Hello,

We sell furniture for city apartments and want to add a highboard: a cabinet on legs with a drop-front bar above and closed storage below. We expect to sell 200 a year. It will stand beside teak tables in heated rooms at 35 to 65% humidity.

It may be up to 1,650 mm wide, 1,350 high and 480 deep, with 150 mm clear underneath for cleaning. Two people carry it upstairs, so please keep it under 70 kg empty.

The bar must hold eight bottles, 80 mm across and 320 tall, and have its own light without a mains cable. The open flap is where people pour. We need at least 500 x 250 mm that survives spilled spirits, between 700 and 950 mm from the floor and level within 2 degrees. With 10 kg in the middle, its edge may sink 5 mm at most. It must lift with less than 25 N and not crash down if a hand slips. The empty cabinet must stay upright with 150 N on the flap's edge. Our customers rent, so it can't depend on a wall fixing.

People must reach the lower storage while someone stands at the bar. Openings there should be at least 380 mm wide, and doors should move with under 20 N. Upper cupboards should open past square. The bar, the upper cupboards and one lower compartment must lock. Any shut door should take a 100 N push or pull.

Allow at least 20 kg on top, 10 kg on each lower shelf, 5 kg on cupboard shelves and 3 kg on shelves inside the bar.

Our ex-works cost limit is 1,400 euros. The maker is a small furniture works with panel saws, a CNC router, moulders, lathes, a veneer press, steam bending and a spray room. It buys from metal, glass, plastics, upholstery and hardware firms, including foundries and moulders.

Regards,
Purchasing

## Design

**What the flap asks of everything else**

The hardest load is 150 N on the edge of the open flap. It tries to tip the cabinet, stretches whatever holds the flap and pulls at the hinges. I settle the flap's place first.

Pouring height puts the deck's top at 812 mm. The open flap's glass then lies at 828 mm. Below the deck there is room for 542 mm of storage and a 226 mm base. The cross rails leave 190 mm clear. Above the deck, 384 mm takes a 320 mm bottle with a hand's room.

I put the bar in the middle, 676 mm wide, with a cupboard on each side. A bar at one end would put the flap's outer corner beyond the legs and gain no storage. The case is 1,400 mm wide under a 1,468 mm top, 1,218 mm high and 432 mm deep over the top.

**Doors that don't meet the person pouring**

Hinged lower doors would each swing about 450 mm into the room, against the legs of whoever stands at the flap. Sliding doors avoid that. Three doors, 455 mm wide, run in two tracks. The left one takes the rear track, and a partition at x = 223 makes a separate right compartment that locks. Travel is 437 mm for the left door and 446 mm for the others.

A door weighs about 2.8 kg. On nylon gliders, with friction taken as 0.25, it needs 2.8 x 9.81 x 0.25 = 7 N. The right door pushing the middle one needs 14 N. Rollers would add cost for nothing the brief asks.

The lower track is 4 mm deep and the upper one 12. A door sits 3 mm into the lower track and can rise 6, so it lifts out for fitting. The right door's lock bolt enters a slot only 6 mm deep, which leaves 2 mm of lift and keeps the locked door in.

The tracks' front lip is 7.25 mm of solid teak. A 100 N pull over 50 mm, at the full 12 mm depth, gives 100 x 12 / (50 x 7.25² / 6) = 2.7 MPa.

**Plywood with teak where it is touched or cut**

Solid teak panels would match the tables, but a 318 mm door would move about 2.4 mm across the grain over the brief's humidity range. The gaps are 2 mm. Solid boards would also strain the cost limit. I use teak-faced plywood, 22 mm for the outer case and upper doors and 18 mm for partitions and sliding doors, where the mass limit presses.

Solid teak lippings are tongued to the front edges of the main panels. They carry hinges, bolt slots and tracks, which would otherwise expose plies. Doors get plain 5 mm edgings.

The deck's longest clear span is 892 mm, with the left bar partition standing on it. With 300 N at mid-span, which is worse than the partition's place, and 7 GPa for the plywood, the panel sags about 2 mm. The sliding doors have 6 mm of headroom.

**Holding the flap, and letting it down**

Pull-out supports would have to pass through the deck's front, where the tracks leave only 10 mm of wood. I use two bought knee stays instead. Their line passes 117 mm from the hinge pin. The flap weighs about 3.5 kg, so the edge load gives (150 x 0.381 + 34 x 0.191) / 0.117 = 544 N, or 272 N a stay. The knee stops 7.5 mm off the line of pull, so the 10 x 2 mm lower bar stretches and bends. At its knee hole, with 11.8 mm² and a section modulus of 31 mm³ left, it sees 272 / 11.8 + 272 x 7.5 / 31 = 89 MPa, or 178 if one stay takes everything. The bars also lie 2.2 mm out of line, which bends them sideways: 544 x 1.1 / 3.9 = 153 MPa more in that case. A load on the flap's corner could thus bring one bar to about 330 MPa, past mild steel's yield of about 235. The stays must get thicker bars or stronger steel, rated for 544 N each, before release. The stays' plates are held by 4 x 16 screws, because 4 x 20 ones would go 18 mm into the 18 mm partition and reach the cupboard face.

Links of 137 and 122.5 mm span 259.1 mm when open, 0.4 short of straight, so the knee always folds the same way.

Plain hinges would let the flap fall with over 6 J. Three one-way torque hinges brake with 3 x 1.5 = 4.5 N m on opening and run free on closing. The level flap pulls with 6.6 N m, so it still sinks over the last part of its travel, but I estimate that it lands with 1.1 J.

The pouring surface is 4 mm toughened glass, because spirits mark lacquer. It is cut before toughening and enamelled beige behind. A 4 mm veneered panel under it forms the flap's front. Both lie in a mitred mahogany frame, held by pinned beads.

**Room for bottles**

The lower bar shelf starts 118 mm behind the case front and is cut back another 68 mm in the middle. Seven bottles stand in front and three behind them. The upper shelf starts at 240 mm. Both are 9 mm plywood in grooved cleats.

A 0.5 W battery lamp sticks under the top, and a gold quilted lining throws its light forward. An upholstered panel would cost handwork, and an injection mould is out of scale for 200 a year, so the lining is vacuum formed from 1 mm polystyrene over a routed tool.

**Legs that lean**

With a key in the flap, the depth limit leaves only about 20 mm to deepen the case. I lean the legs 10 degrees to front and back, which puts the front feet's contact 28 mm behind the case front. I estimate that the empty cabinet, with its doors open, tips at 225 N on the flap's edge. Upright legs would move that contact 24 mm back and cut this to about 170 N.

Legs are turned teak with tenons glued into cross rails. Their brass ferrules are spun, since 800 a year doesn't pay for drawing tools.

**Making and assembling**

Panels are cut and grooved on the router, then bored for 8 mm dowels. Lippings are moulded from strip and get their recesses before gluing, so they must be located carefully. Escutcheons are laser cut brass. Locks, hinges, stays, straps, lamp, glass and glides are bought.

The bottom, lower partition and deck go together first, then the bar partitions and sides with their cleats. The back slides down its grooves, the lining follows, and the top closes the case. The back is pinned, then the straps and the base are screwed on. Shelves go in from the front, then the sliding doors, rear one first, then the upper doors. The flap comes last, with its stays.

**Check against the brief**

- Size: met. Width is 1,468 mm, height 1,218 and depth 434 with the straps, or about 460 with a key in. Clearance below is 190.
- Mass: missed. My tally is 77 kg against 70. With wood at 600 kg/m³ it would be 68. The plywood must get a lighter core, such as mixed birch and poplar plies: 0.096 m³ at 100 kg/m³ less saves 9.6 kg and gives about 67. Sags and screw hold then have to be worked out again, and a cabinet weighed. Poplar throughout, at some 200 kg/m³ less, would bring the tipping load down to about 150 N, with nothing in hand.
- Bottles and light: met, with ten bottles and a battery lamp.
- Pouring surface: met. About 580 x 288 mm of glass shows, at 828 mm.
- Level: met on paper at 90 degrees. Pivot play adds about 0.15.
- 10 kg on the flap: to be tested. I estimate 1 mm of drop.
- Lifting: about 17 N by calculation, to be tested.
- Soft landing: to be tested, at an estimated 1.1 J.
- Tipping: to be tested with the stronger stays, at an estimated 225 N, or about 190 with the lighter plywood. It needs no wall fixing, but homes with children should strap it. A 20 kg child on the flap's edge already puts 196 N there, so each cabinet comes with two nylon straps. Their screws go 38 mm into the rear edges of the sides, because the 4 mm back wouldn't hold them. Turned outward, a strap has its free eye 65 mm past the end of the top, where it can be screwed to the wall with the cabinet in place. For tenants who may not drill, the hazard stays open: the buyer must be asked whether the cabinet has to hold a child unstrapped, which would take ballast low at the back. The mass limit leaves about 3 kg for that, once the plywood is lighter.
- Lower doors: openings met at 437 mm or more, usable with the flap down. The 7 to 14 N is to be tested.
- Upper doors: met. They swing to about 190 degrees.
- Locks: met, on the bar, both cupboards and the right lower compartment.
- 100 N on a shut door: to be tested at the track lips and bolt slots.
- Shelves and top: to be tested. The widest lower shelf sags about 1.1 mm under 15 kg, the upper bar shelf 1.5 mm under 3 kg.
- Humidity: plywood serves it; to be tested.
- Teak match: met on the case and doors. The flap's mahogany frame shows at the front and must be chosen for colour.
- Cost: not costed. Suppliers' quotes and the works' hours have to be added up against the 1,400 euros before release. Plywood panels, bought fittings, spun ferrules and the formed lining serve it.

The model still has the heavier plywood and the weaker stays.

design.py (build123d, millimetres) builds the pieces and their assembly, and ends with product, the parts list, where each made piece names the folder of its shop programs. Its other words: bodies: what moves as one, the first standing still; joins: how the copies of a body hold; joints: a tree, each at 0 in the pose drawn; stops: copies that meet at the end of a range; loops: pins that close a linkage; order: each copy with the way it comes from, and how far; show: about six seconds of the product at work; carries: the load of its use; yearly: how many are made in a year; spec: the ratings, loads, sizes and flows of such a product. Part 1 of 2:

FILE: design.py
"""Teak highboard with a glazed drop-front bar, two cupboards and three sliding doors."""
from math import acos, atan, ceil, cos, degrees, hypot, radians, tan

from build123d import *


# Case. Its front is y = 0. The panels are teak-faced plywood with solid lippings; face veneers, and edges eased by sanding, aren't drawn
WIDTH, DEPTH, PANEL, THIN_PANEL = 1400, 420, 22, 18
CASE_Z, LOWER_H, UPPER_H, BAR_W = 226, 542, 384, 676
INSIDE_X, BAR_X = WIDTH / 2 - PANEL, BAR_W / 2
PARTITION_X = BAR_X + THIN_PANEL / 2
FLOOR_Z = CASE_Z + PANEL
CEILING_Z = FLOOR_Z + LOWER_H
DECK_Z = CEILING_Z + PANEL
TOP_Z = DECK_Z + UPPER_H
TOP_L, OVERHANG, TOP_ROUND, BEVEL_H, BEVEL_ANGLE = 1468, 12, 3, 13, 30
BACK_Y, BACK_T, BACK_PLAY, GROOVE, GROOVE_W = 410, 4, 1.5, 8, 4.6  # the back stands in grooves
TOP_LIPPING, UPRIGHT_LIPPING, TRACK_RAIL_W, EDGING = 30, 22, 48, 5  # solid teak, tongued to the case panels and plain on the doors
EDGE_TONGUE, EDGE_GROOVE = 6, 6.5  # a lipping's square tongue, and the depth of its groove
DIVIDER_X, DIVIDER_Y = 223, 30
BACK_PIN_X, BACK_PIN_RISE = range(-600, 601, 200), (0.25, 0.5, 0.75)  # the back is pinned to the deck and up each partition
DOWEL, DOWEL_L, DOWEL_IN_FACE, DOWEL_Y = 8, 35, 15, (65, 165, 265, 365)
FIT, PLAY, GAP = 0.1, 0.2, 2  # play of a dowel or tenon; play a side of what is let in; gap round doors and flap
SCREW, PILOT, PILOT_DEPTH, SHORT_PILOT, PIN, PIN_L = 3, 2.1, 17, 13, 1.2, 20
HEAVY_SCREW, HEAVY_PILOT = 4, 2.8  # for the stays, the straps and the base
STOP_L, STOP_W, STOP_T = 30, 24, 5
STRAP_L, STRAP_W, STRAP_T, STRAP_DROP, STRAP_PILOT = 120, 14, 2, 20, 39  # anti-tip straps, screwed to the sides' rear edges

# Shelves, cleats, lining and lamp. The shelves are mahogany plywood with stained edges. The right cupboard has a shelf like the left one
SHELF_T, SHELF_Y, SHELF_END, SHELF_PLAY, CUPBOARD_SHELF_Z = 9, 62, 409, 1, DECK_Z + 195
WIDE_SHELF_Z, NARROW_SHELF_Z = FLOOR_Z + 258, FLOOR_Z + 308
CLEAT_T, CLEAT_H, CLEAT_END, CLEAT_PILOT = 12, 14, 30, 14
BAR_CLEAT_T, BAR_CLEAT_H, BAR_CLEAT_FLOOR, BAR_CLEAT_NOSE, BAR_GROOVE, BAR_SHELF_END = 14, 20, 7, 6, 9.8, 402
BAR_SHELVES = {"upper": (240, DECK_Z + 277), "lower": (118, DECK_Z + 130)}  # front edge, middle of the groove
CUT_BACK, CUT_BACK_W, CUT_BACK_R = 68, 456, 80
QUILT_W, QUILT_H, QUILT_RISE, QUILT_FLAT, BUTTON, BUTTON_H, LINING_T = 90, 57, 3.5, 1.2, 4, 0.6, 1
LAMP_D, LAMP_H, LAMP_Y, LAMP_BASE_D, LAMP_BASE_H, LENS_D, LENS_H = 70, 20, 200, 66, 3, 54, 7

# Upper doors and their fittings. The left door's face mirrors the right one's
DOOR_W, DOOR_H = INSIDE_X - BAR_X - THIN_PANEL - 2 * GAP, UPPER_H - 2 * GAP
DOOR_Z = DECK_Z + UPPER_H / 2
DOOR_OPEN = {-1: 78.5, 1: 12}  # left, right
VENEER, INLAY_MARGIN, INLAY_R = 1, 40, 2  # the inlays' corners are rounded for the cutter
INLAY_WIDE, INLAY_NARROW, WEDGE_L, WEDGE_H = 110, 44, 186, 98
HINGE_L, LEAF_W, LEAF_R, LEAF_MARGIN, HINGE_SCREWS = 50, 20, 3, 7, 34  # 50 mm butt hinge
LEAF_T, KNUCKLE, HINGE_PIN, PIN_Y, HINGE_Z = 1.5, 5, 2.5, -2, (-121, 121)
FOREND_L, FOREND_W, FOREND_T, FOREND_R, FOREND_SCREWS = 76, 15, 2, 2, 62  # furniture mortise lock, backset 25
LOCK_L, LOCK_T, MORTISE_DEPTH, BACKSET, LOCK_OFFSET = 51, 8.8, 33, 25, 14
BOLT_W, BOLT_T, THROW, STRIKE = 24, 5, 8, GROOVE  # the bolts' slots are as deep as the back's groove
KEYHOLE_D, KEYHOLE_W, KEYHOLE_DROP, KEY_WAY_L, KEY_WAY_W = 6, 4, 6, 13, 7
ESCUTCHEON_T, ESCUTCHEON_W, ESCUTCHEON_H, BUD, BUD_AT = 1, 16, 36, 6, (2, 31)
STEM_W, SPUR_W, SPUR = 3.5, 2.5, ((-2.5, 10), (-5.5, 16.5))

FLAP_LEAF_T, FLAP_KNUCKLE, FLAP_PIN, FLAP_PIN_Y, BRAKE_NM = 2.5, 9, 4, -3, 1.5  # 50 mm one-way torque hinge
DECK_LEAF_W, FLAP_HINGE_X = 33, (-250, 0, 250)  # the wide leaf is screwed between the tracks
FLAP_W, FRAME_W, LIP_W, LIP_T, GLASS_T, GLASS_ROOM, GLASS_BED = BAR_W - 2 * GAP, 38, 8, 4, 4, 1.5, 0.5
FLAP_PANEL_T = 4  # a veneered panel behind the glass is the flap's front
BEAD_H, BEAD_TOP, BEAD_PIN_PITCH = PANEL - LIP_T - FLAP_PANEL_T - GLASS_T - GLASS_BED, 6.5, 105
MITRE_DOWEL, MITRE_DOWEL_L, MITRE_DOWEL_AT = 6, 24, (16, 28)
FLAP_Z = DECK_Z + GAP / 2

STAY_Y, STAY_Z, STAY_OUT, STAY_UP = 56, DECK_Z + 183, 155, 11
UPPER_LINK, LOWER_LINK, STAY_T, STAY_W = 137, 122.5, 2, 10  # knee flap stay 260 mm
RIVET, RIVET_HEAD, RIVET_HEAD_H = 4, 7, 1.2
STOP_PIN_AT = (-18, -(STAY_W + RIVET) / 2)  # from the knee; the pin lands under the upper bar
PLATE_L, PLATE_W, PLATE_SCREWS, PLATE_BOSS = 38, 12, 26, 5
FOOT_L, FOOT_W, FOOT_H, FOOT_R, FOOT_SCREWS, FOOT_SCREW_X = 30, 20, STAY_UP + STAY_W / 2, 8, 18, 10
FOOT_X = PLATE_BOSS + 2 * STAY_T + 3 * PLAY  # from the partition, past both bars
STAY_FOOT = (FLAP_PIN_Y - STAY_OUT, FLAP_Z - FLAP_PIN_Y + PANEL + STAY_UP)
STAY_SPAN = hypot(STAY_FOOT[0] - STAY_Y, STAY_FOOT[1] - STAY_Z)
UPPER_KINK, LOWER_KINK = [degrees(acos((a ** 2 + STAY_SPAN ** 2 - b ** 2) / (2 * a * STAY_SPAN))) for a, b in ((UPPER_LINK, LOWER_LINK), (LOWER_LINK, UPPER_LINK))]

# Sliding doors
SLIDER_W, TRACK_Y = 455, (8, 31)
TONGUE, TRACK_W, LOWER_TRACK, UPPER_TRACK, LIFT = 7.5, 9, 4, 12, 6
GLIDER_D, GLIDER_T, GLIDER_PITCH = 7, 1, 355  # each door runs on two nylon gliders
SLIDER_Z = FLOOR_Z - LOWER_TRACK + GLIDER_T
SLIDER_H = CEILING_Z + UPPER_TRACK - LIFT - SLIDER_Z
SLIDERS = {"Left": (-443, TRACK_Y[1], (-162, 162)), "Middle": (-27, TRACK_Y[0], (-169,)),
           "Right": (INSIDE_X - SLIDER_W / 2, TRACK_Y[0], (169,))}  # middle, front face, pulls
SLIDER_ROUND = 2
PULL_Z, PULL_D, PULL_BODY, PULL_DISH, PULL_RIM, PULL_DEPTH, PULL_FLOOR = 296, 48, 44, 39, 2, 11, 3
PULL_ROUND, PULL_COVE, PULL_BORE_DEPTH = 1.5, 3, PULL_DEPTH + 0.5
TILL_X, TILL_BACKSET, RIM_L, RIM_W, RIM_T = -8, 16, 25, 14, 1
TILL_PLATE, TILL_CASE, TILL_SCREWS, TILL_R = (70, 40, 1.5), (40, 30, 8), 56, 4  # till lock, let into the back
TILL_BOLT_W, TILL_BOLT_T, TILL_THROW, TILL_BOLT_Y = 16, 3, 10, 3.2
TILL_STRIKE = 6

# Base. The rear rail and legs are like the front ones
BASE_D, RAIL_L, RAIL_FLAT, RAIL_H, RAIL_END, RAIL_T, RAIL_Y = 410, 1320, 1040, 26, 2, 20, 2
CROSS_W, CROSS_T, CROSS_SEAT, CROSS_DOWELS, CROSS_DOWEL_Z = 74, 36, 30, 48, 12  # cross rails
CROSS_L = BASE_D - 2 * (RAIL_Y + RAIL_T)
BASE_PILOT_DEPTH, RAIL_SCREW_X, CROSS_SCREW_Y = 15, (-420, 0, 420), (-90, 90)
LEG_X, LEG_Y, LEG_TOP, LEG_LOW, LEG_SHOULDER = 502, 52, 58, 41, 10
SPLAY = 10
TENON, TENON_L = 30, 25
FERRULE_H, FERRULE_TOP, FERRULE_LOW, FERRULE_T, FERRULE_R, FERRULE_HOLE = 54, 34, 30, 0.8, 3, 4
GLIDE_D, GLIDE_H, GLIDE_R = 28, 4, 60
LEG_L = (CASE_Z - CROSS_SEAT - GLIDE_R) / cos(radians(SPLAY)) + GLIDE_R - GLIDE_H  # from its seat to the glide

X, Y, Z = Vector(1, 0, 0), Vector(0, 1, 0), Vector(0, 0, 1)
HANDS = (-1, 1)
LOW, HIGH, MID = Align.MIN, Align.MAX, Align.CENTER


def seat(origin, out, along=None):
    """A place on a face: z points out of the wood, y along the given way."""
    return Plane(origin, x_dir=None if along is None else along.cross(out), z_dir=out).location


def pair(pitch):
    return -pitch / 2, pitch / 2


# ---- Seats of fittings, to be taken out of the wood below z = 0

def recess(length, width, radius, depth):
    with BuildPart() as cut:
        with BuildSketch():
            if radius == width / 2:
                SlotOverall(length, width)
            else:
                RectangleRounded(length, width, radius)
        extrude(amount=-depth)
    return cut.part


def drilled(d, depth):
    """A blind hole that ends in a twist drill's point."""
    with BuildPart() as cut:
        with BuildSketch(Plane.XZ):
            Polygon((0, 0), (0, -depth - 0.3 * d), (d / 2, -depth), (d / 2, 0), align=None)
        revolve()
    return cut.part


def countersunk(d, depth):
    """Clearance hole for a countersunk wood screw of diameter d."""
    with BuildPart() as cut:
        with BuildSketch(Plane.XZ):
            r = d / 2 + 0.2
            Polygon((0, 1), (0, -depth), (r, -depth), (r, r - d), (d + 1, 1), align=None)
        revolve()
    return cut.part


def leaf_screws(width):
    return [Pos(x, width - LEAF_MARGIN) for x in pair(HINGE_SCREWS)]


def hinge_seat(width, depth):
    with BuildPart() as cut:
        add(recess(HINGE_L + 2 * PLAY, 2 * (width + PLAY), LEAF_R, depth))
        with Locations(*leaf_screws(width)):
            Cylinder(PILOT / 2, PILOT_DEPTH, align=(MID, MID, HIGH))
    return cut.part


def lock_seat():
    with BuildPart() as cut:
        add(recess(FOREND_L + 2 * PLAY, FOREND_W + 2 * PLAY, FOREND_R, FOREND_T))
        add(recess(LOCK_L + 2 * PLAY, LOCK_T + 2 * PLAY, LOCK_T / 2 + PLAY, MORTISE_DEPTH))
        with GridLocations(FOREND_SCREWS, 0, 2, 1):
            Cylinder(PILOT / 2, PILOT_DEPTH, align=(MID, MID, HIGH))
    return cut.part


def key_way(depth):
    """The way for the key through the wood; the origin is on the key's axis."""
    return Pos(0, -KEYHOLE_DROP / 2) * Rot(0, 0, 90) * recess(KEY_WAY_L, KEY_WAY_W, KEY_WAY_W / 2, depth)


def keyhole():
    with BuildSketch() as hole:
        Circle(KEYHOLE_D / 2)
        with Locations((0, -KEYHOLE_DROP / 2)):
            SlotCenterToCenter(KEYHOLE_DROP, KEYHOLE_W, rotation=90)
    return hole.sketch


def strike(bolt_w, bolt_t, depth=STRIKE):
    return recess(bolt_w + 4, bolt_t + 2, 2, depth)


# ---- Where things meet, in the frame of the cabinet

def upper_partition(hand):
    return "Left partition" if hand < 0 else "Right partition"


def side(hand):
    return "Left side" if hand < 0 else "Right side"


# The panel with holes in its edge, the panel with holes in its face, x and z of the joint, the way out of that face
CASE_JOINTS = [("Lower partition", "Bottom", DIVIDER_X, FLOOR_Z, Z), ("Lower partition", "Deck", DIVIDER_X, CEILING_Z, -Z),
               *[(upper_partition(h), "Deck", h * PARTITION_X, DECK_Z, Z) for h in HANDS],
               *[(panel, side(h), h * INSIDE_X, z - PANEL / 2, -h * X) for h in HANDS for panel, z in (("Bottom", FLOOR_Z), ("Deck", DECK_Z))],
               *[(upper_partition(h), "Top", h * PARTITION_X, TOP_Z, -Z) for h in HANDS],
               *[(side(h), "Top", h * (INSIDE_X + PANEL / 2), TOP_Z, -Z) for h in HANDS]]
DOWELS = [(edge, face, seat((x, y, z), out)) for edge, face, x, z, out in CASE_JOINTS for y in DOWEL_Y]

# Each panel's own origin: at its underside, in line with the front of its lipping, but the top's in line with the front of the case. A lipping's: in the middle of its front
ORIGIN = {"Bottom": Pos(0, 0, CASE_Z), "Deck": Pos(0, 0, CEILING_Z), "Top": Pos(0, 0, TOP_Z),
          "Lower partition": Pos(DIVIDER_X, DIVIDER_Y, FLOOR_Z),
          **{side(h): Pos(h * (INSIDE_X + PANEL / 2), 0, CASE_Z) for h in HANDS},
          **{upper_partition(h): Pos(h * PARTITION_X, 0, DECK_Z) for h in HANDS},
          "Lower track rail": Pos(0, 0, FLOOR_Z - PANEL / 2), "Upper track rail": Pos(0, 0, DECK_Z - PANEL / 2),
          "Top front lipping": Pos(0, -OVERHANG, TOP_Z + PANEL / 2),
          **{f"{side(h)} lipping": Pos(h * (INSIDE_X + PANEL / 2), 0, (CASE_Z + TOP_Z) / 2) * Rot(0, 90, 0) for h in HANDS},
          **{f"{upper_partition(h)} lipping": Pos(h * PARTITION_X, 0, DOOR_Z) * Rot(0, 90, 0) for h in HANDS}}
TOP_ENDS = {h: Pos(h * TOP_L / 2, (DEPTH - OVERHANG) / 2, TOP_Z + PANEL / 2) * Rot(0, 0, 90 * h) for h in HANDS}

SHELF_D = SHELF_END - SHELF_Y
SHELVES = {"Cupboard": (BAR_X + THIN_PANEL, INSIDE_X, CUPBOARD_SHELF_Z, SHELF_T),  # walls, underside, thickness
           "Wide": (-INSIDE_X, DIVIDER_X - THIN_PANEL / 2, WIDE_SHELF_Z, THIN_PANEL),
           "Narrow": (DIVIDER_X + THIN_PANEL / 2, INSIDE_X, NARROW_SHELF_Z, THIN_PANEL)}


def cleat_on(panel, x, out, shelf):
    return panel, seat((x, SHELF_Y + SHELF_D / 2, SHELVES[shelf][2] - CLEAT_H / 2), out, Z)


def bar_shelf_depth(level):
    return BAR_SHELF_END - BAR_SHELVES[level][0]


def cleat_screws(length):
    return [Pos(x, 0) for x in pair(length - 2 * CLEAT_END)]


CLEATS = [*[cleat_on(panel, h * x, way * h * X, "Cupboard") for h in HANDS
            for panel, x, way in ((side(h), INSIDE_X, -1), (upper_partition(h), BAR_X + THIN_PANEL, 1))],
          cleat_on(side(-1), -INSIDE_X, X, "Wide"), cleat_on("Lower partition", SHELVES["Wide"][1], -X, "Wide"),
          cleat_on(side(1), INSIDE_X, -X, "Narrow"), cleat_on("Lower partition", SHELVES["Narrow"][0], X, "Narrow")]
BAR_CLEATS = {level: [(upper_partition(h), seat((h * BAR_X, (y + BAR_SHELF_END) / 2, z), -h * X, Z)) for h in HANDS]
              for level, (y, z) in BAR_SHELVES.items()}
STOPS = [seat((h * x, PANEL + STOP_W / 2, TOP_Z), -Z, Y) for h in HANDS for x in (BAR_X - STOP_L / 2, BAR_X + THIN_PANEL + STOP_L / 2)]
SIDE_HINGES = {h: [seat((h * INSIDE_X, PIN_Y, DOOR_Z + z), -h * X, Y) for z in HINGE_Z] for h in HANDS}
DECK_HINGES = [seat((x, FLAP_PIN_Y, DECK_Z), Z, Y) for x in FLAP_HINGE_X]
STAY_PLATES = {h: seat((h * BAR_X, STAY_Y, STAY_Z), -h * X, Y) for h in HANDS}
RAIL_SCREWS = {rail: [seat((x, y, CASE_Z), -Z) for x in RAIL_SCREW_X] for rail, y in (("front", RAIL_Y + RAIL_T / 2), ("rear", BASE_D - RAIL_Y - RAIL_T / 2))}
CROSS_SCREWS = [seat((h * LEG_X, BASE_D / 2 + y, CASE_Z), -Z) for h in HANDS for y in CROSS_SCREW_Y]
CLEAT_SCREWS = [(panel, at * p) for panel, at in CLEATS for p in cleat_screws(SHELF_D)]
BAR_CLEAT_SCREWS = [(panel, at * p) for level, cleats in BAR_CLEATS.items() for panel, at in cleats for p in cleat_screws(bar_shelf_depth(level))]
BACK_PINS = [seat((x, BACK_Y + BACK_T, z), Y) for x, z in [
    *[(x, DECK_Z - PANEL / 2) for x in BACK_PIN_X], *[(DIVIDER_X, FLOOR_Z + k * LOWER_H) for k in BACK_PIN_RISE],
    *[(h * PARTITION_X, DECK_Z + k * UPPER_H) for h in HANDS for k in BACK_PIN_RISE]]]
PLATE_SCREW_SEATS = [(upper_partition(h), STAY_PLATES[h] * Pos(x, 0)) for h in HANDS for x in pair(PLATE_SCREWS)]
STRAPS = [(side(h), seat((h * (INSIDE_X + (PANEL + GROOVE) / 2), DEPTH, TOP_Z - STRAP_DROP), Y, Z)) for h in HANDS]  # beside the back's grooves


def on(panel, places):
    """Places in the cabinet, as seen from a panel's own origin."""
    return Locations(*[ORIGIN[panel].inverse() * p for p in places])


def bore_panel(panel):
    """The dowel holes of a case panel, and the pilot holes for its cleats, stay and strap."""
    if in_face := [p for _, face, p in DOWELS if face == panel]:
        with on(panel, in_face):
            Hole(DOWEL / 2, DOWEL_IN_FACE + 1)
    if in_edge := [p * Rot(180, 0, 0) for edge, _, p in DOWELS if edge == panel]:
        with on(panel, in_edge):
            add(drilled(DOWEL, DOWEL_L - DOWEL_IN_FACE + 1), mode=Mode.SUBTRACT)
    for d, depth, seats in ((PILOT, CLEAT_PILOT, CLEAT_SCREWS + BAR_CLEAT_SCREWS), (HEAVY_PILOT, CLEAT_PILOT, PLATE_SCREW_SEATS),
                            (HEAVY_PILOT, STRAP_PILOT, STRAPS)):
        if pilots := [p for name, p in seats if name == panel]:
            with on(panel, pilots):
                add(drilled(d, depth), mode=Mode.SUBTRACT)


# ---- Case

def make_top():
    length, depth = TOP_L - 2 * TOP_LIPPING, DEPTH + OVERHANG - TOP_LIPPING
    with BuildPart() as top:
        with Locations((0, DEPTH)):
            Box(length, depth, PANEL, align=(MID, HIGH, LOW))
        with BuildSketch(Plane((0, DEPTH, PANEL / 2))):
            Rectangle(length, depth, align=(MID, HIGH))
            Rectangle(length - 2 * EDGE_GROOVE, depth - EDGE_GROOVE, align=(MID, HIGH), mode=Mode.SUBTRACT)
        extrude(amount=EDGE_TONGUE / 2, both=True, mode=Mode.SUBTRACT)
        with Locations(seat((0, BACK_Y + GROOVE_W / 2, 0), -Z, Y)):
            add(recess(2 * (INSIDE_X + GROOVE + BACK_T), GROOVE_W, GROOVE_W / 2, GROOVE), mode=Mode.SUBTRACT)
        with on("Top", STOPS):
            Hole(PILOT / 2, SHORT_PILOT)
        bore_panel("Top")
    return top.part


def lying_panel(rear):
    """The plywood behind a track rail, grooved for its tongue."""
    with BuildPart() as panel, Locations((0, TRACK_RAIL_W, PANEL / 2)):
        Box(2 * INSIDE_X, rear - TRACK_RAIL_W, PANEL, align=(MID, LOW, MID))
        Box(2 * INSIDE_X, EDGE_GROOVE, EDGE_TONGUE, align=(MID, LOW, MID), mode=Mode.SUBTRACT)
    return panel.part


def upright_panel(thickness, rear, height):
    """The plywood behind an upright lipping, grooved for its tongue."""
    with BuildPart() as panel, Locations((0, UPRIGHT_LIPPING)):
        Box(thickness, rear - UPRIGHT_LIPPING, height, align=(MID, LOW, LOW))
        Box(EDGE_TONGUE, EDGE_GROOVE, height, align=(MID, LOW, LOW), mode=Mode.SUBTRACT)
    return panel.part


def make_bottom():
    with BuildPart() as bottom:
        add(lying_panel(DEPTH))
        with Locations((0, BACK_Y + GROOVE_W / 2, PANEL)):
            Box(WIDTH, GROOVE_W, GROOVE, align=(MID, MID, HIGH), mode=Mode.SUBTRACT)
        with on("Bottom", RAIL_SCREWS["rear"] + CROSS_SCREWS):
            Hole(HEAVY_PILOT / 2, BASE_PILOT_DEPTH)
        bore_panel("Bottom")
    return bottom.part


def make_deck():
    with BuildPart() as deck:
        add(lying_panel(BACK_Y))
        bore_panel("Deck")
    return deck.part


def make_side(hand):
    with BuildPart() as panel:
        add(upright_panel(PANEL, DEPTH, TOP_Z - CASE_Z))
        with Locations((-hand * PANEL / 2, BACK_Y + GROOVE_W / 2)):
            Box(2 * GROOVE, GROOVE_W, TOP_Z - CASE_Z, align=(MID, MID, LOW), mode=Mode.SUBTRACT)
        bore_panel(side(hand))
    return panel.part


def make_partition(hand):
    with BuildPart() as panel:
        add(upright_panel(THIN_PANEL, BACK_Y, UPPER_H))
        bore_panel(upper_partition(hand))
    return panel.part


def make_lower_partition():
    with BuildPart() as panel:
        with Locations((0, EDGING)):
            Box(THIN_PANEL, BACK_Y - DIVIDER_Y - EDGING, LOWER_H, align=(MID, LOW, LOW))
        bore_panel("Lower partition")
    return panel.part


def make_back():
    with BuildPart() as back:
        Box(2 * (INSIDE_X + GROOVE) - BACK_PLAY, BACK_T, TOP_Z - FLOOR_Z + 2 * GROOVE - BACK_PLAY, align=(MID, LOW, LOW))
    return back.part

def make_stop():
    with BuildPart() as stop:
        Box(STOP_L, STOP_W, STOP_T, align=(MID, MID, LOW))
        with Locations((0, 0, STOP_T)):
            add(countersunk(SCREW, STOP_T), mode=Mode.SUBTRACT)
    return stop.part


# ---- Lippings lie along x. Each gets its moulding and recesses before it is glued on, not after

def lipping_section(width, thickness):
    with BuildSketch() as section:
        Rectangle(width, thickness, align=(LOW, MID))
        Rectangle(width + EDGE_TONGUE, EDGE_TONGUE - FIT, align=(LOW, MID))
    return section.sketch


def top_section():
    with BuildSketch() as section:
        add(lipping_section(TOP_LIPPING, PANEL))
        fillet(section.vertices().sort_by_distance((0, PANEL / 2))[0], TOP_ROUND)
        with Locations((0, -PANEL / 2)):
            Polygon((0, 0), (BEVEL_H * tan(radians(BEVEL_ANGLE)), 0), (0, BEVEL_H), align=None, mode=Mode.SUBTRACT)
    return section.sketch

def lipping(section, length, mitred_ends=()):
    with BuildPart() as strip:
        extrude(Plane.YZ * section, amount=length / 2, both=True)
        for end in mitred_ends:
            split(bisect_by=Plane((end * length / 2, 0, 0), z_dir=end * X + Y), keep=Keep.BOTTOM)
    return strip.part


def make_top_front_lipping():
    with BuildPart() as strip:
        add(lipping(top_section(), TOP_L, HANDS))
        with on("Top front lipping", [seat((LOCK_OFFSET, PANEL / 2, TOP_Z), -Z, Y)]):
            add(strike(BOLT_W, BOLT_T), mode=Mode.SUBTRACT)
    return strip.part


def make_top_end_lipping(hand):
    return lipping(top_section(), DEPTH + OVERHANG, [-hand])


def make_lower_track_rail():
    with BuildPart() as rail:
        add(lipping(lipping_section(TRACK_RAIL_W, PANEL), 2 * INSIDE_X))
        with Locations(*[(0, y + TONGUE / 2, PANEL / 2) for y in TRACK_Y]):
            Box(WIDTH, TRACK_W, LOWER_TRACK, align=(MID, MID, HIGH), mode=Mode.SUBTRACT)
        with on("Lower track rail", RAIL_SCREWS["front"]):
            Hole(HEAVY_PILOT / 2, BASE_PILOT_DEPTH)
    return rail.part


def make_upper_track_rail():
    with BuildPart() as rail:
        add(lipping(lipping_section(TRACK_RAIL_W, PANEL), 2 * INSIDE_X))
        with Locations(*[(0, y + TONGUE / 2, -PANEL / 2) for y in TRACK_Y]):
            Box(WIDTH, TRACK_W, UPPER_TRACK, align=(MID, MID, LOW), mode=Mode.SUBTRACT)
        with Locations(seat((SLIDERS["Right"][0] + TILL_X, TRACK_Y[0] + THIN_PANEL - TILL_BOLT_Y, -PANEL / 2), -Z, Y)):
            add(strike(TILL_BOLT_W, TILL_BOLT_T, TILL_STRIKE), mode=Mode.SUBTRACT)
        with on("Upper track rail", DECK_HINGES):
            add(hinge_seat(DECK_LEAF_W, FLAP_LEAF_T), mode=Mode.SUBTRACT)
    return rail.part


def make_side_lipping(hand):
    with BuildPart() as strip:
        add(lipping(lipping_section(UPRIGHT_LIPPING, PANEL), TOP_Z - CASE_Z))
        with on(f"{side(hand)} lipping", SIDE_HINGES[hand]):
            add(hinge_seat(LEAF_W, LEAF_T), mode=Mode.SUBTRACT)
    return strip.part


def make_partition_lipping(hand):
    with BuildPart() as strip:
        add(lipping(lipping_section(UPRIGHT_LIPPING, THIN_PANEL), UPPER_H))
        with on(f"{upper_partition(hand)} lipping", [seat((hand * (BAR_X + THIN_PANEL), PANEL / 2, DOOR_Z + LOCK_OFFSET), hand * X, Y)]):
            add(strike(BOLT_W, BOLT_T), mode=Mode.SUBTRACT)
    return strip.part


def make_edging(length, width):
    """A plain strip under z = 0."""
    with BuildPart() as strip:
        Box(length, width, EDGING, align=(MID, MID, HIGH))
    return strip.part


# ---- Shelves and lining

def make_cleat():
    with BuildPart() as cleat:
        Box(SHELF_D, CLEAT_H, CLEAT_T, align=(MID, MID, LOW))
        with Locations(*[p * Pos(0, 0, CLEAT_T) for p in cleat_screws(SHELF_D)]):
            add(countersunk(SCREW, CLEAT_T), mode=Mode.SUBTRACT)
    return cleat.part


BAR_CLEAT_SECTION = [(h * y, z) for h in HANDS for y, z in [(BAR_CLEAT_H / 2, 0), (BAR_CLEAT_H / 2, BAR_CLEAT_T),
                                                           (BAR_GROOVE / 2, BAR_CLEAT_T), (BAR_GROOVE / 2, BAR_CLEAT_FLOOR)][::h]]


def make_bar_cleat(level):
    with BuildPart() as cleat:
        with BuildSketch(Plane.YZ):
            Polygon(*BAR_CLEAT_SECTION, align=None)
        extrude(amount=bar_shelf_depth(level) / 2, both=True)
        fillet(cleat.edges().filter_by(Axis.Y).group_by(Axis.Z)[-1], BAR_CLEAT_NOSE)
        with Locations(*[p * Pos(0, 0, BAR_CLEAT_FLOOR) for p in cleat_screws(bar_shelf_depth(level))]):
            add(countersunk(SCREW, BAR_CLEAT_FLOOR), mode=Mode.SUBTRACT)
    return cleat.part


def make_shelf(kind):
    left, right, _, thickness = SHELVES[kind]
    with BuildPart() as shelf:
        Box(right - left - 2 * SHELF_PLAY, SHELF_D, thickness, align=(MID, LOW, LOW))
    return shelf.part


def make_bar_shelf(level):
    length = BAR_W - 2 * BAR_CLEAT_FLOOR - SHELF_PLAY
    with BuildPart() as shelf:
        with BuildSketch():
            Rectangle(length, bar_shelf_depth(level), align=(MID, LOW))
            if level == "lower":
                with Locations((0, CUT_BACK - CUT_BACK_R)):
                    SlotOverall(CUT_BACK_W, 2 * CUT_BACK_R, mode=Mode.SUBTRACT)
        extrude(amount=SHELF_T)
    return shelf.part


LINING_W, LINING_H = BAR_W - 1, UPPER_H - 1


def cushion(lift, floor):
    """One diamond cushion that rises from buttoned tufts at z = lift, solid down to floor."""
    u, v = Vector(QUILT_W, QUILT_H) / 2, Vector(QUILT_W, -QUILT_H) / 2
    crown = [[u * (i - 1) / 2 + v * (j - 1) / 2 + Z * (lift - QUILT_FLAT + 2 * QUILT_RISE * (i % 2 + j % 2)) for j in range(3)] for i in range(3)]
    tufts = [(QUILT_W / 2, 0), (0, QUILT_H / 2), (-QUILT_W / 2, 0), (0, -QUILT_H / 2)]
    with BuildPart() as cell:
        extrude(Face.make_bezier_surface(crown), amount=10 * QUILT_RISE, dir=-Z)
        split(bisect_by=Plane.XY.offset(floor))
        with BuildSketch(Plane.XY.offset(floor)) as diamond:
            Polygon(*tufts, align=None)
        extrude(amount=lift - floor)
        with Locations(*[(x, y, lift) for x, y in tufts]):
            Cone(BUTTON / 2, BUTTON / 4, BUTTON_H, align=(MID, MID, LOW))
        extrude(diamond.sketch, amount=10 * QUILT_RISE, mode=Mode.INTERSECT)
    return cell.part


def tiled(cell, width, height):
    """Copies of one diamond, side by side, trimmed to a rectangle."""
    nx, ny = ceil(width / QUILT_W), ceil(height / QUILT_H)
    cells = [Pos(i * QUILT_W / 2, j * QUILT_H / 2) * cell for i in range(-nx, nx + 1) for j in range(-ny, ny + 1) if (i + j) % 2]
    with BuildPart() as sheet:
        add(cells[0].fuse(*cells[1:], glue=True))
        Box(width, height, 20 * QUILT_RISE, mode=Mode.INTERSECT)
    return sheet.part


def make_lining():
    with BuildPart() as cell:
        add(cushion(LINING_T, -LINING_T))
        add(cushion(0, -2 * LINING_T), mode=Mode.SUBTRACT)
    return tiled(cell.part, LINING_W, LINING_H)


# ---- Upper doors: the origin is on the hinge pin, at half height

def door_hinges(hand):
    return [seat((-hand * GAP / 2, 0, z), hand * X, Y) for z in HINGE_Z]


def door_lock(hand):
    return Plane((-hand * (GAP / 2 + DOOR_W), PANEL / 2 - PIN_Y, LOCK_OFFSET), x_dir=Z, z_dir=-hand * X).location


def door_edge(hand, out):
    """The middle of the edge that faces this way."""
    middle = Vector(-hand * (GAP + DOOR_W) / 2, PANEL / 2 - PIN_Y)
    return seat(middle + (out.X * DOOR_W / 2, 0, out.Z * DOOR_H / 2), out, Y)


def door_keyhole(hand):
    return seat((-hand * (GAP / 2 + DOOR_W - BACKSET), -PIN_Y, 0), -Y, Z)


def door_inlays(hand):
    """Places of the two bands and the wedge; x runs from the hinge toward the lock."""
    planes = [Plane((-hand * (GAP / 2 + INLAY_MARGIN), VENEER / 2 - PIN_Y, 0), x_dir=-hand * X, z_dir=way * Y).location for way in (1, -1, 1)]
    return planes[:2], planes[2]


def inlay_corners(kind):
    length, top = DOOR_W - 2 * INLAY_MARGIN, DOOR_H / 2 - INLAY_MARGIN
    if kind == "wedge":
        return [(0, -WEDGE_H / 2), (WEDGE_L, 0), (0, WEDGE_H / 2)]
    return [(0, top), (0, top - INLAY_NARROW), (length, top - INLAY_WIDE), (length, top)]


def make_inlay(kind, play=PLAY):
    """An inlay or, without play, its bed in the door."""
    with BuildPart() as inlay:
        with BuildSketch() as outline:
            Polygon(*inlay_corners(kind), align=None)
            fillet(outline.vertices(), INLAY_R)
            if play:
                offset(amount=-play)
        extrude(amount=VENEER / 2, both=True)
    return inlay.part


def make_door(hand):
    bands, wedge = door_inlays(hand)
    with BuildPart() as door:
        with Locations((-hand * (GAP + DOOR_W) / 2, -PIN_Y)):
            Box(DOOR_W - 2 * EDGING, PANEL, DOOR_H - 2 * EDGING, align=(MID, LOW, MID))
        with Locations(*bands):
            add(make_inlay("band", 0), mode=Mode.SUBTRACT)
        with Locations(wedge):
            add(make_inlay("wedge", 0), mode=Mode.SUBTRACT)
        with Locations(*door_hinges(hand)):
            add(hinge_seat(LEAF_W, LEAF_T), mode=Mode.SUBTRACT)
        with Locations(door_lock(hand)):
            add(lock_seat(), mode=Mode.SUBTRACT)
        with Locations(door_keyhole(hand)):
            add(key_way(PANEL / 2), mode=Mode.SUBTRACT)
    return door.part


EDGING_HINGES = [Pos(x, PIN_Y - PANEL / 2) for x in HINGE_Z]


def make_hinge_edging():
    with BuildPart() as strip:
        add(make_edging(DOOR_H, PANEL))
        with Locations(*EDGING_HINGES):
            add(hinge_seat(LEAF_W, LEAF_T), mode=Mode.SUBTRACT)
    return strip.part


def make_lock_edging():
    """The origin is on the lock."""
    with BuildPart() as strip:
        with Locations((-LOCK_OFFSET, 0)):
            add(make_edging(DOOR_H, PANEL))
        add(lock_seat(), mode=Mode.SUBTRACT)
    return strip.part


ESCUTCHEON_PINS = [Pos(h * BUD_AT[0], h * BUD_AT[1] - KEYHOLE_DROP / 2) for h in HANDS]


def make_escutcheon():
    with BuildPart() as escutcheon:
        with BuildSketch() as outline:
            with BuildLine():
                for h in HANDS:
                    ThreePointArc((0, -ESCUTCHEON_H / 2 - KEYHOLE_DROP / 2), (h * ESCUTCHEON_W / 2, -KEYHOLE_DROP / 2), (0, ESCUTCHEON_H / 2 - KEYHOLE_DROP / 2))
            make_face()
            with Locations((0, -KEYHOLE_DROP / 2)), PolarLocations(0, 2):
                SlotArc(ThreePointArc((-4, 8), (0.5, 20), BUD_AT, mode=Mode.PRIVATE), STEM_W)
                SlotArc(Line(*SPUR, mode=Mode.PRIVATE), SPUR_W)
            with Locations(*ESCUTCHEON_PINS):
                Circle(BUD / 2)
                Circle(PIN / 2 + FIT, mode=Mode.SUBTRACT)
            add(keyhole(), mode=Mode.SUBTRACT)
        extrude(amount=ESCUTCHEON_T)
    return escutcheon.part


# ---- Flap. Its frame's origin is on the hinge pin; a member lies along x, its outer edge at z = 0, its show face at y = 0

MEMBERS = {"hinge rail": (FLAP_W, Pos(0, -FLAP_PIN_Y, GAP / 2)),
           "right stile": (DOOR_H, Pos(FLAP_W / 2, -FLAP_PIN_Y, (GAP + DOOR_H) / 2) * Rot(0, -90, 0)),
           "lock rail": (FLAP_W, Pos(0, -FLAP_PIN_Y, GAP / 2 + DOOR_H) * Rot(0, 180, 0)),
           "left stile": (DOOR_H, Pos(-FLAP_W / 2, -FLAP_PIN_Y, (GAP + DOOR_H) / 2) * Rot(0, 90, 0))}
FRAME_SECTION = [(0, 0), (PANEL, 0), (PANEL, FRAME_W), (LIP_T, FRAME_W), (LIP_T, FRAME_W + LIP_W), (0, FRAME_W + LIP_W)]
BEAD_SECTION = [(0, 0), (BEAD_H, 0), (BEAD_H, BEAD_TOP), (0, LIP_W)]
BEAD_AT = Pos(0, PANEL - BEAD_H, FRAME_W)
REBATE = seat((0, LIP_T - FLAP_PIN_Y, (GAP + DOOR_H) / 2), Y, Z)
RAIL_HINGES = [seat((x, FLAP_PIN_Y, 0), -Z, Y) for x in FLAP_HINGE_X]
RAIL_LOCK = Plane((-LOCK_OFFSET, PANEL / 2, 0), x_dir=-X, z_dir=-Z).location
RAIL_KEYHOLE = seat((0, 0, BACKSET), -Y, -X)


def mitre_dowels(length, end):
    return [seat((end * (length / 2 - s), PANEL / 2, s), end * X + Z) for s in MITRE_DOWEL_AT]


def bead_pins(length):
    count = ceil(length / BEAD_PIN_PITCH)
    return [Pos((k - (count - 1) / 2) * BEAD_PIN_PITCH, BEAD_H / 2, (LIP_W + BEAD_TOP) / 2) for k in range(count)]


def mitred(section, length):
    with BuildPart() as strip:
        with BuildSketch(Plane.YZ):
            Polygon(*section, align=None)
        extrude(amount=length / 2, both=True)
        for end in HANDS:
            split(bisect_by=Plane((end * length / 2, 0, 0), z_dir=end * X + Z), keep=Keep.BOTTOM)
    return strip.part


def make_member(kind):
    length = MEMBERS[kind][0]
    with BuildPart() as member:
        add(mitred(FRAME_SECTION, length))
        with Locations(*mitre_dowels(length, -1), *mitre_dowels(length, 1)):
            add(drilled(MITRE_DOWEL, MITRE_DOWEL_L / 2 + 0.5), mode=Mode.SUBTRACT)
        if kind == "hinge rail":
            with Locations(*RAIL_HINGES):
                add(hinge_seat(LEAF_W, FLAP_LEAF_T), mode=Mode.SUBTRACT)
        elif kind == "lock rail":
            with Locations(RAIL_LOCK):
                add(lock_seat(), mode=Mode.SUBTRACT)
            with Locations(RAIL_KEYHOLE):
                add(key_way(PANEL / 2), mode=Mode.SUBTRACT)
        else:
            along = (STAY_OUT - (GAP + DOOR_H) / 2) * (1 if kind == "right stile" else -1)
            with Locations(*[seat((along + x, PANEL, FOOT_X + FOOT_SCREW_X - GAP), Y) for x in pair(FOOT_SCREWS)]):
                add(drilled(HEAVY_PILOT, PILOT_DEPTH), mode=Mode.SUBTRACT)
    return member.part


def make_bead(member_length):
    with BuildPart() as bead:
        add(mitred(BEAD_SECTION, member_length - 2 * FRAME_W))
    return bead.part


def make_flap_panel():
    with BuildPart() as panel:
        Box(FLAP_W - 2 * (FRAME_W + 2 * PLAY), DOOR_H - 2 * (FRAME_W + 2 * PLAY), FLAP_PANEL_T, align=(MID, MID, LOW))
    return panel.part


def make_pane():
    """Its back is enamelled; its face is wheel-cut with both diagonals and a diamond."""
    w, h = FLAP_W / 2 - FRAME_W - GLASS_ROOM, DOOR_H / 2 - FRAME_W - GLASS_ROOM
    with BuildPart() as pane:
        Box(2 * w, 2 * h, GLASS_T, align=(MID, MID, LOW))
        for way in HANDS:
            with Locations(*[Pos(x, 0, GLASS_T) * Rot(0, 0, way * degrees(atan(h / w))) for x in (-w, 0, w)]):
                Box(3 * w, 2, 0.6, mode=Mode.SUBTRACT)
    return pane.part


# ---- Sliding doors: the origin is at the foot of the show face.

SHOULDER_Z = SLIDER_H - UPPER_TRACK
TILL_AT = seat((TILL_X, THIN_PANEL, SHOULDER_Z), Y, Z)
TILL_KEYHOLE = seat((TILL_X, 0, SHOULDER_Z - TILL_BACKSET), -Y, Z)
TILL_SCREW_SEATS = [Pos(x, -TILL_PLATE[1] / 2) for x in pair(TILL_SCREWS)]


def pulls(kind):
    return [seat((x, 0, PULL_Z), -Y) for x in SLIDERS[kind][2]]


def rebate_tongues():
    """Leaves a tongue along the show face, at the foot and at the head."""
    for z, height in ((0, LOWER_TRACK), (SHOULDER_Z, UPPER_TRACK)):
        with Locations((0, TONGUE, z)):
            Box(SLIDER_W, THIN_PANEL, height, align=(MID, LOW, LOW), mode=Mode.SUBTRACT)


def slider_edging_section(hand):
    with BuildSketch() as section:
        Rectangle(EDGING, THIN_PANEL, align=(MID, LOW))
        fillet(section.vertices().sort_by_distance((hand * EDGING, 0))[0], SLIDER_ROUND)
    return section.sketch


def make_slider_edging(hand):
    with BuildPart() as strip:
        extrude(slider_edging_section(hand), amount=SLIDER_H)
        rebate_tongues()
    return strip.part


def make_slider(kind):
    with BuildPart() as door:
        Box(SLIDER_W - 2 * EDGING, THIN_PANEL, SLIDER_H, align=(MID, LOW, LOW))
        rebate_tongues()
        with Locations(*pulls(kind)):
            Hole(PULL_BODY / 2, PULL_BORE_DEPTH)
        if kind == "Right":
            with Locations(TILL_AT):
                for length, height, depth in (TILL_PLATE, TILL_CASE):
                    add(recess(length + 2 * PLAY, 2 * (height + PLAY), TILL_R, depth), mode=Mode.SUBTRACT)
                with Locations(*TILL_SCREW_SEATS):
                    Hole(PILOT / 2, SHORT_PILOT)
            with Locations(TILL_KEYHOLE):
                add(key_way(THIN_PANEL), mode=Mode.SUBTRACT)
                add(Pos(0, -KEYHOLE_DROP / 2) * Rot(0, 0, 90) * recess(RIM_L + 2 * PLAY, RIM_W + 2 * PLAY, RIM_W / 2 + PLAY, RIM_T), mode=Mode.SUBTRACT)
    return door.part


def make_pull():
    with BuildPart() as pull:
        with BuildSketch(Plane.XZ) as section:
            body, floor = (PULL_BODY - PLAY) / 2, PULL_FLOOR - PULL_DEPTH
            Polygon((0, -PULL_DEPTH), (body, -PULL_DEPTH), (body, 0), (PULL_D / 2, 0), (PULL_D / 2, PULL_RIM),
                    (PULL_DISH / 2, PULL_RIM), (PULL_DISH / 2, floor), (0, floor), align=None)
            fillet(section.vertices().group_by(Axis.Y)[-1], PULL_ROUND)
            fillet(section.vertices().sort_by_distance((PULL_DISH / 2, floor))[0], PULL_COVE)
        revolve()
    return pull.part


def make_keyhole_rim():
    with BuildPart() as rim:
        with BuildSketch():
            with Locations((0, -KEYHOLE_DROP / 2)):
                SlotOverall(RIM_L, RIM_W, rotation=90)
            add(keyhole(), mode=Mode.SUBTRACT)
        extrude(amount=-RIM_T)
    return rim.part


# ---- Base

BASE_RAILS = [Pos(0, RAIL_Y, CASE_Z), Pos(0, BASE_D - RAIL_Y, CASE_Z) * Rot(0, 0, 180)]
CROSS_RAILS = [Pos(h * LEG_X, BASE_D / 2, CASE_Z) for h in HANDS]
LEG_SEATS = [Pos(0, end * (BASE_D / 2 - LEG_Y), -CROSS_SEAT) * Rot(end * SPLAY, 0, 0) for end in HANDS]
RAIL_SCREW_SEATS = [seat((x, RAIL_T / 2, -RAIL_H), -Z) for x in RAIL_SCREW_X]
CROSS_SCREW_SEATS = [seat((0, y, -CROSS_T), -Z) for y in CROSS_SCREW_Y]
BASE_DOWEL_X = [h * LEG_X + x for h in HANDS for x in pair(CROSS_DOWELS)]


def make_base_rail():
    with BuildPart() as rail:
        with BuildSketch(Plane.XZ):
            Polygon((-RAIL_L / 2, 0), (-RAIL_L / 2, -RAIL_END), (-RAIL_FLAT / 2, -RAIL_H),
                    (RAIL_FLAT / 2, -RAIL_H), (RAIL_L / 2, -RAIL_END), (RAIL_L / 2, 0), align=None)
        extrude(amount=-RAIL_T)
        with Locations(*[seat((x, RAIL_T, -CROSS_DOWEL_Z), Y) for x in BASE_DOWEL_X]):
            Hole(DOWEL / 2, DOWEL_IN_FACE + 1)
        with Locations(*RAIL_SCREW_SEATS):
            add(countersunk(HEAVY_SCREW, RAIL_H), mode=Mode.SUBTRACT)
    return rail.part

def make_cross_rail():
    """Its underside slopes at both ends, which splays the legs."""
    with BuildPart() as rail:
        Box(CROSS_W, CROSS_L, CROSS_T, align=(MID, MID, HIGH))
        for at in LEG_SEATS:
            split(bisect_by=Plane(at))
        with Locations(*LEG_SEATS):
            Hole(TENON / 2, CROSS_T + 5)
        with Locations(*[seat((x, end * CROSS_L / 2, -CROSS_DOWEL_Z), end * Y) for end in HANDS for x in pair(CROSS_DOWELS)]):
            add(drilled(DOWEL, DOWEL_L - DOWEL_IN_FACE + 1), mode=Mode.SUBTRACT)
        with Locations(*CROSS_SCREW_SEATS):
            add(countersunk(HEAVY_SCREW, CROSS_T), mode=Mode.SUBTRACT)
    return rail.part


SPIGOT_TOP, SPIGOT_LOW = [d / 2 - FERRULE_T - PLAY for d in (FERRULE_TOP, FERRULE_LOW)]

LEG_PROFILE = [(SPIGOT_LOW - FERRULE_R, FERRULE_T - LEG_L), (SPIGOT_LOW + FERRULE_R * (SPIGOT_TOP - SPIGOT_LOW) / FERRULE_H, FERRULE_T + FERRULE_R - LEG_L),
               (SPIGOT_TOP, FERRULE_H - LEG_L), (FERRULE_TOP / 2 + 1, FERRULE_H - LEG_L), (LEG_LOW / 2, FERRULE_H + LEG_SHOULDER - LEG_L), (LEG_TOP / 2, 0)]
TENON_PROFILE = [((TENON - FIT) / 2, 0), ((TENON - FIT) / 2, TENON_L - 1), ((TENON - FIT) / 2 - 1, TENON_L)]


def make_leg():
    with BuildPart() as leg:
        with BuildSketch(Plane.XZ):
            Polygon((0, FERRULE_T - LEG_L), *LEG_PROFILE, *TENON_PROFILE, (0, TENON_L), align=None)
        revolve()
        with Locations(seat((0, 0, FERRULE_T - LEG_L), -Z)):
            add(drilled(PILOT, PILOT_DEPTH), mode=Mode.SUBTRACT)
    return leg.part


def make_ferrule():
    with BuildPart() as ferrule:
        Cone(FERRULE_LOW / 2, FERRULE_TOP / 2, FERRULE_H, align=(MID, MID, LOW))
        fillet(ferrule.edges().sort_by(Axis.Z)[0], FERRULE_R)
        offset(amount=-FERRULE_T, openings=ferrule.faces().sort_by(Axis.Z)[-1])
        Hole(FERRULE_HOLE / 2)
    return ferrule.part


# ---- Bought parts; their insides are left out

def turned(*profile):
    with BuildPart() as part:
        with BuildSketch(Plane.XZ):
            Polygon(*profile, align=None)
        revolve()
    return part.part


def make_screw(d, length):
    return turned((0, 0), (0, -length), (0.1, -length), (d / 2, 1.2 * d - length), (d / 2, -d / 2), (d, 0))


def make_pin(length, head):
    return turned((0, 0.5), (0, -length), (PIN / 2, 1.5 - length), (PIN / 2, 0), (head / 2, 0), (head / 2, 0.3))


def make_glider():
    return turned((0, GLIDER_T), (0, -12), (PIN / 2, -10.5), (PIN / 2, 0), (GLIDER_D / 2, 0), (GLIDER_D / 2 - GLIDER_T, GLIDER_T))


def make_dowel(d, below, above):
    r = (d - FIT) / 2
    return turned((0, -below), (r - 1, -below), (r, 1 - below), (r, above - 1), (r - 1, above), (0, above))


GLIDE_SCREW = seat((0, 0, 0.8 - GLIDE_H), -Z)


def make_glide():
    with BuildPart() as glide:
        with Locations((0, 0, GLIDE_R - GLIDE_H)):
            Sphere(GLIDE_R, rotation=(90, 0, 0))
        Cylinder(GLIDE_D / 2, GLIDE_H, align=(MID, MID, HIGH), mode=Mode.INTERSECT)
        with Locations(GLIDE_SCREW):
            add(countersunk(SCREW, GLIDE_H), mode=Mode.SUBTRACT)
    return glide.part


def make_strap():
    """It hangs from one eye; the other is for a wall and is countersunk from the room's side."""
    with BuildPart() as strap:
        with BuildSketch():
            with Locations((0, (STRAP_W - STRAP_L) / 2)):
                SlotOverall(STRAP_L, STRAP_W, rotation=90)
        extrude(amount=STRAP_T)
        with Locations(Pos(0, 0, STRAP_T), Pos(0, STRAP_W - STRAP_L, 0) * Rot(180, 0, 0)):
            add(countersunk(HEAVY_SCREW, STRAP_T), mode=Mode.SUBTRACT)
    return strap.part


def make_leaf(width, knuckles, thickness=LEAF_T, knuckle=KNUCKLE, bore=HINGE_PIN + FIT):
    """One leaf of a hinge. It lies under z = 0, with the pin along x."""
    pitch = HINGE_L / 5
    with BuildPart() as leaf:
        add(recess(HINGE_L, 2 * width, LEAF_R, thickness))
        split(bisect_by=Plane.XZ.offset(-knuckle / 2 - 0.3), keep=Keep.BOTTOM)
        with Locations((0, 0, GAP / 2)), GridLocations(2 * pitch, 0, knuckles, 1):
            Cylinder(knuckle / 2, pitch - FIT, rotation=(0, 90, 0))
            with Locations((0, 0, -GAP / 2)):
                Box(pitch - FIT, knuckle, thickness, align=(MID, LOW, HIGH))
        with Locations((0, 0, GAP / 2)):
            Cylinder(bore / 2, HINGE_L, rotation=(0, 90, 0), mode=Mode.SUBTRACT)
        with Locations(*leaf_screws(width)):
            add(countersunk(SCREW, thickness), mode=Mode.SUBTRACT)
    return leaf.part


def make_flap_leaf():
    return make_leaf(LEAF_W, 2, FLAP_LEAF_T, FLAP_KNUCKLE, FLAP_PIN)


def make_deck_leaf():
    """The torque hinge's fixed leaf, with the shaft that the other leaf's brake grips."""
    with BuildPart() as leaf:
        add(make_leaf(DECK_LEAF_W, 3, FLAP_LEAF_T, FLAP_KNUCKLE, FLAP_PIN))
        with Locations((0, 0, GAP / 2)):
            Cylinder(FLAP_PIN / 2, HINGE_L - FIT, rotation=(0, 90, 0))
    return leaf.part


def make_hinge_pin():
    return turned((0, 0.8), (0, FIT - HINGE_L), (HINGE_PIN / 2, FIT - HINGE_L), (HINGE_PIN / 2, 0), (KNUCKLE / 2 - 0.3, 0), (KNUCKLE / 2 - 0.8, 0.8))


PLATE_SCREW_HOLES = [Pos(x, 0, STAY_T) for x in pair(PLATE_SCREWS)]
FOOT_SCREW_HOLES = [Pos(FOOT_SCREW_X, y, STAY_T) for y in pair(FOOT_SCREWS)]


def rivet():
    """A stay's pivot: a bar turns between z = 0 and the head."""
    grip = STAY_T + 2 * PLAY
    return turned((0, 0), (RIVET / 2, 0), (RIVET / 2, grip), (RIVET_HEAD / 2, grip), (RIVET / 2, grip + RIVET_HEAD_H), (0, grip + RIVET_HEAD_H))


def make_stay_plate():
    with BuildPart() as plate:
        with BuildSketch():
            SlotOverall(PLATE_L, PLATE_W)
        extrude(amount=STAY_T)
        Cylinder(STAY_W / 2, PLATE_BOSS, align=(MID, MID, LOW))
        with Locations((0, 0, PLATE_BOSS)):
            add(rivet())
        with Locations(*PLATE_SCREW_HOLES):
            add(countersunk(HEAVY_SCREW, STAY_T), mode=Mode.SUBTRACT)
    return plate.part


def make_upper_bar():
    with BuildPart() as bar:
        with BuildSketch():
            SlotCenterPoint((UPPER_LINK / 2, 0), (0, 0), STAY_W)
            Circle((RIVET + FIT) / 2, mode=Mode.SUBTRACT)
        extrude(amount=STAY_T)
        with Locations((UPPER_LINK, 0, STAY_T)):
            add(rivet())
    return bar.part


def make_lower_bar():
    """The origin is the knee, with the upper bar along -x. The pin stops it short of straight, so it always folds inward. Turned over, it serves the other side."""
    foot = Vector(LOWER_LINK, 0).rotate(Axis.Z, UPPER_KINK + LOWER_KINK)
    with BuildPart() as bar:
        with BuildSketch():
            for end in (foot, Vector(STOP_PIN_AT)):
                SlotCenterPoint(end / 2, (0, 0), STAY_W)
            with Locations((0, 0), foot):
                Circle((RIVET + FIT) / 2, mode=Mode.SUBTRACT)
        extrude(amount=STAY_T / 2, both=True)
        with Locations(STOP_PIN_AT):
            Cylinder(RIVET / 2, 3 * STAY_T + 2 * PLAY)
    return bar.part


def make_stay_foot():
    with BuildPart() as foot:
        with BuildSketch(Plane.XZ) as section:
            Polygon((0, 0), (FOOT_W, 0), (FOOT_W, STAY_T), (STAY_T, STAY_T), (STAY_T, FOOT_H), (0, FOOT_H), align=None)
            fillet(section.vertices().sort_by_distance((0, 0))[0], 2 * STAY_T)
            fillet(section.vertices().sort_by_distance((STAY_T, STAY_T))[0], STAY_T)
        extrude(amount=FOOT_L / 2, both=True)
        fillet(foot.edges().filter_by(Axis.Z).group_by(Axis.X)[-1] + foot.edges().filter_by(Axis.X).group_by(Axis.Z)[-1], FOOT_R)
        with Locations(seat((0, 0, STAY_UP), -X)):
            add(rivet())
        with Locations(*FOOT_SCREW_HOLES):
            add(countersunk(HEAVY_SCREW, STAY_T), mode=Mode.SUBTRACT)
    return foot.part


def make_bolt(width, thickness, throw, play=0):
    """A lock's bolt, drawn in; with play, the room in which it runs. Its tail stops it both ways."""
    with BuildPart() as bolt:
        Box(width + play, thickness + play, throw + 6, align=(MID, MID, HIGH))
        with Locations((0, 0, -throw - 6)):
            Box(width + 4 + play, thickness + play, 2 + (throw if play else 0), align=(MID, MID, LOW))
    return bolt.part


def make_lock():
    with BuildPart() as lock:
        add(recess(FOREND_L, FOREND_W, FOREND_R, FOREND_T))
        add(recess(LOCK_L, LOCK_T, LOCK_T / 2, MORTISE_DEPTH - 0.5))
        add(make_bolt(BOLT_W, BOLT_T, THROW, 2 * FIT), mode=Mode.SUBTRACT)
        with GridLocations(FOREND_SCREWS, 0, 2, 1):
            add(countersunk(SCREW, FOREND_T), mode=Mode.SUBTRACT)
        with BuildSketch(Plane(seat((-LOCK_OFFSET, 0, -BACKSET), Y, X))):
            add(keyhole())
        extrude(amount=LOCK_T, both=True, mode=Mode.SUBTRACT)
    return lock.part


TILL_BOLT_AT = seat((0, 0, -TILL_BOLT_Y), Y, Z)


def make_till_lock():
    with BuildPart() as lock:
        for length, height, depth in (TILL_PLATE, TILL_CASE):
            add(recess(length, 2 * height, TILL_R, depth))
        split(bisect_by=Plane.XZ)
        with Locations(TILL_BOLT_AT):
            add(make_bolt(TILL_BOLT_W, TILL_BOLT_T, TILL_THROW, 2 * FIT), mode=Mode.SUBTRACT)
        with Locations(*TILL_SCREW_SEATS):
            add(countersunk(SCREW, TILL_PLATE[2]), mode=Mode.SUBTRACT)
        with BuildSketch(Plane.XY.offset(-TILL_CASE[2])):
            with Locations((0, -TILL_BACKSET)):
                add(keyhole())
        extrude(amount=3, mode=Mode.SUBTRACT)
    return lock.part


def make_key():
    with BuildPart() as key:
        with BuildSketch():
            Ellipse(9, 12)
            Ellipse(5, 8, mode=Mode.SUBTRACT)
        extrude(amount=2.5, both=True)
        with Locations((7, 0)):
            Cylinder(2.5, 36, rotation=(0, 90, 0), align=(MID, MID, LOW))
        with Locations((40.5, 0)):
            Box(3, 5.5, 2.5, align=(MID, LOW, MID))
    return key.part
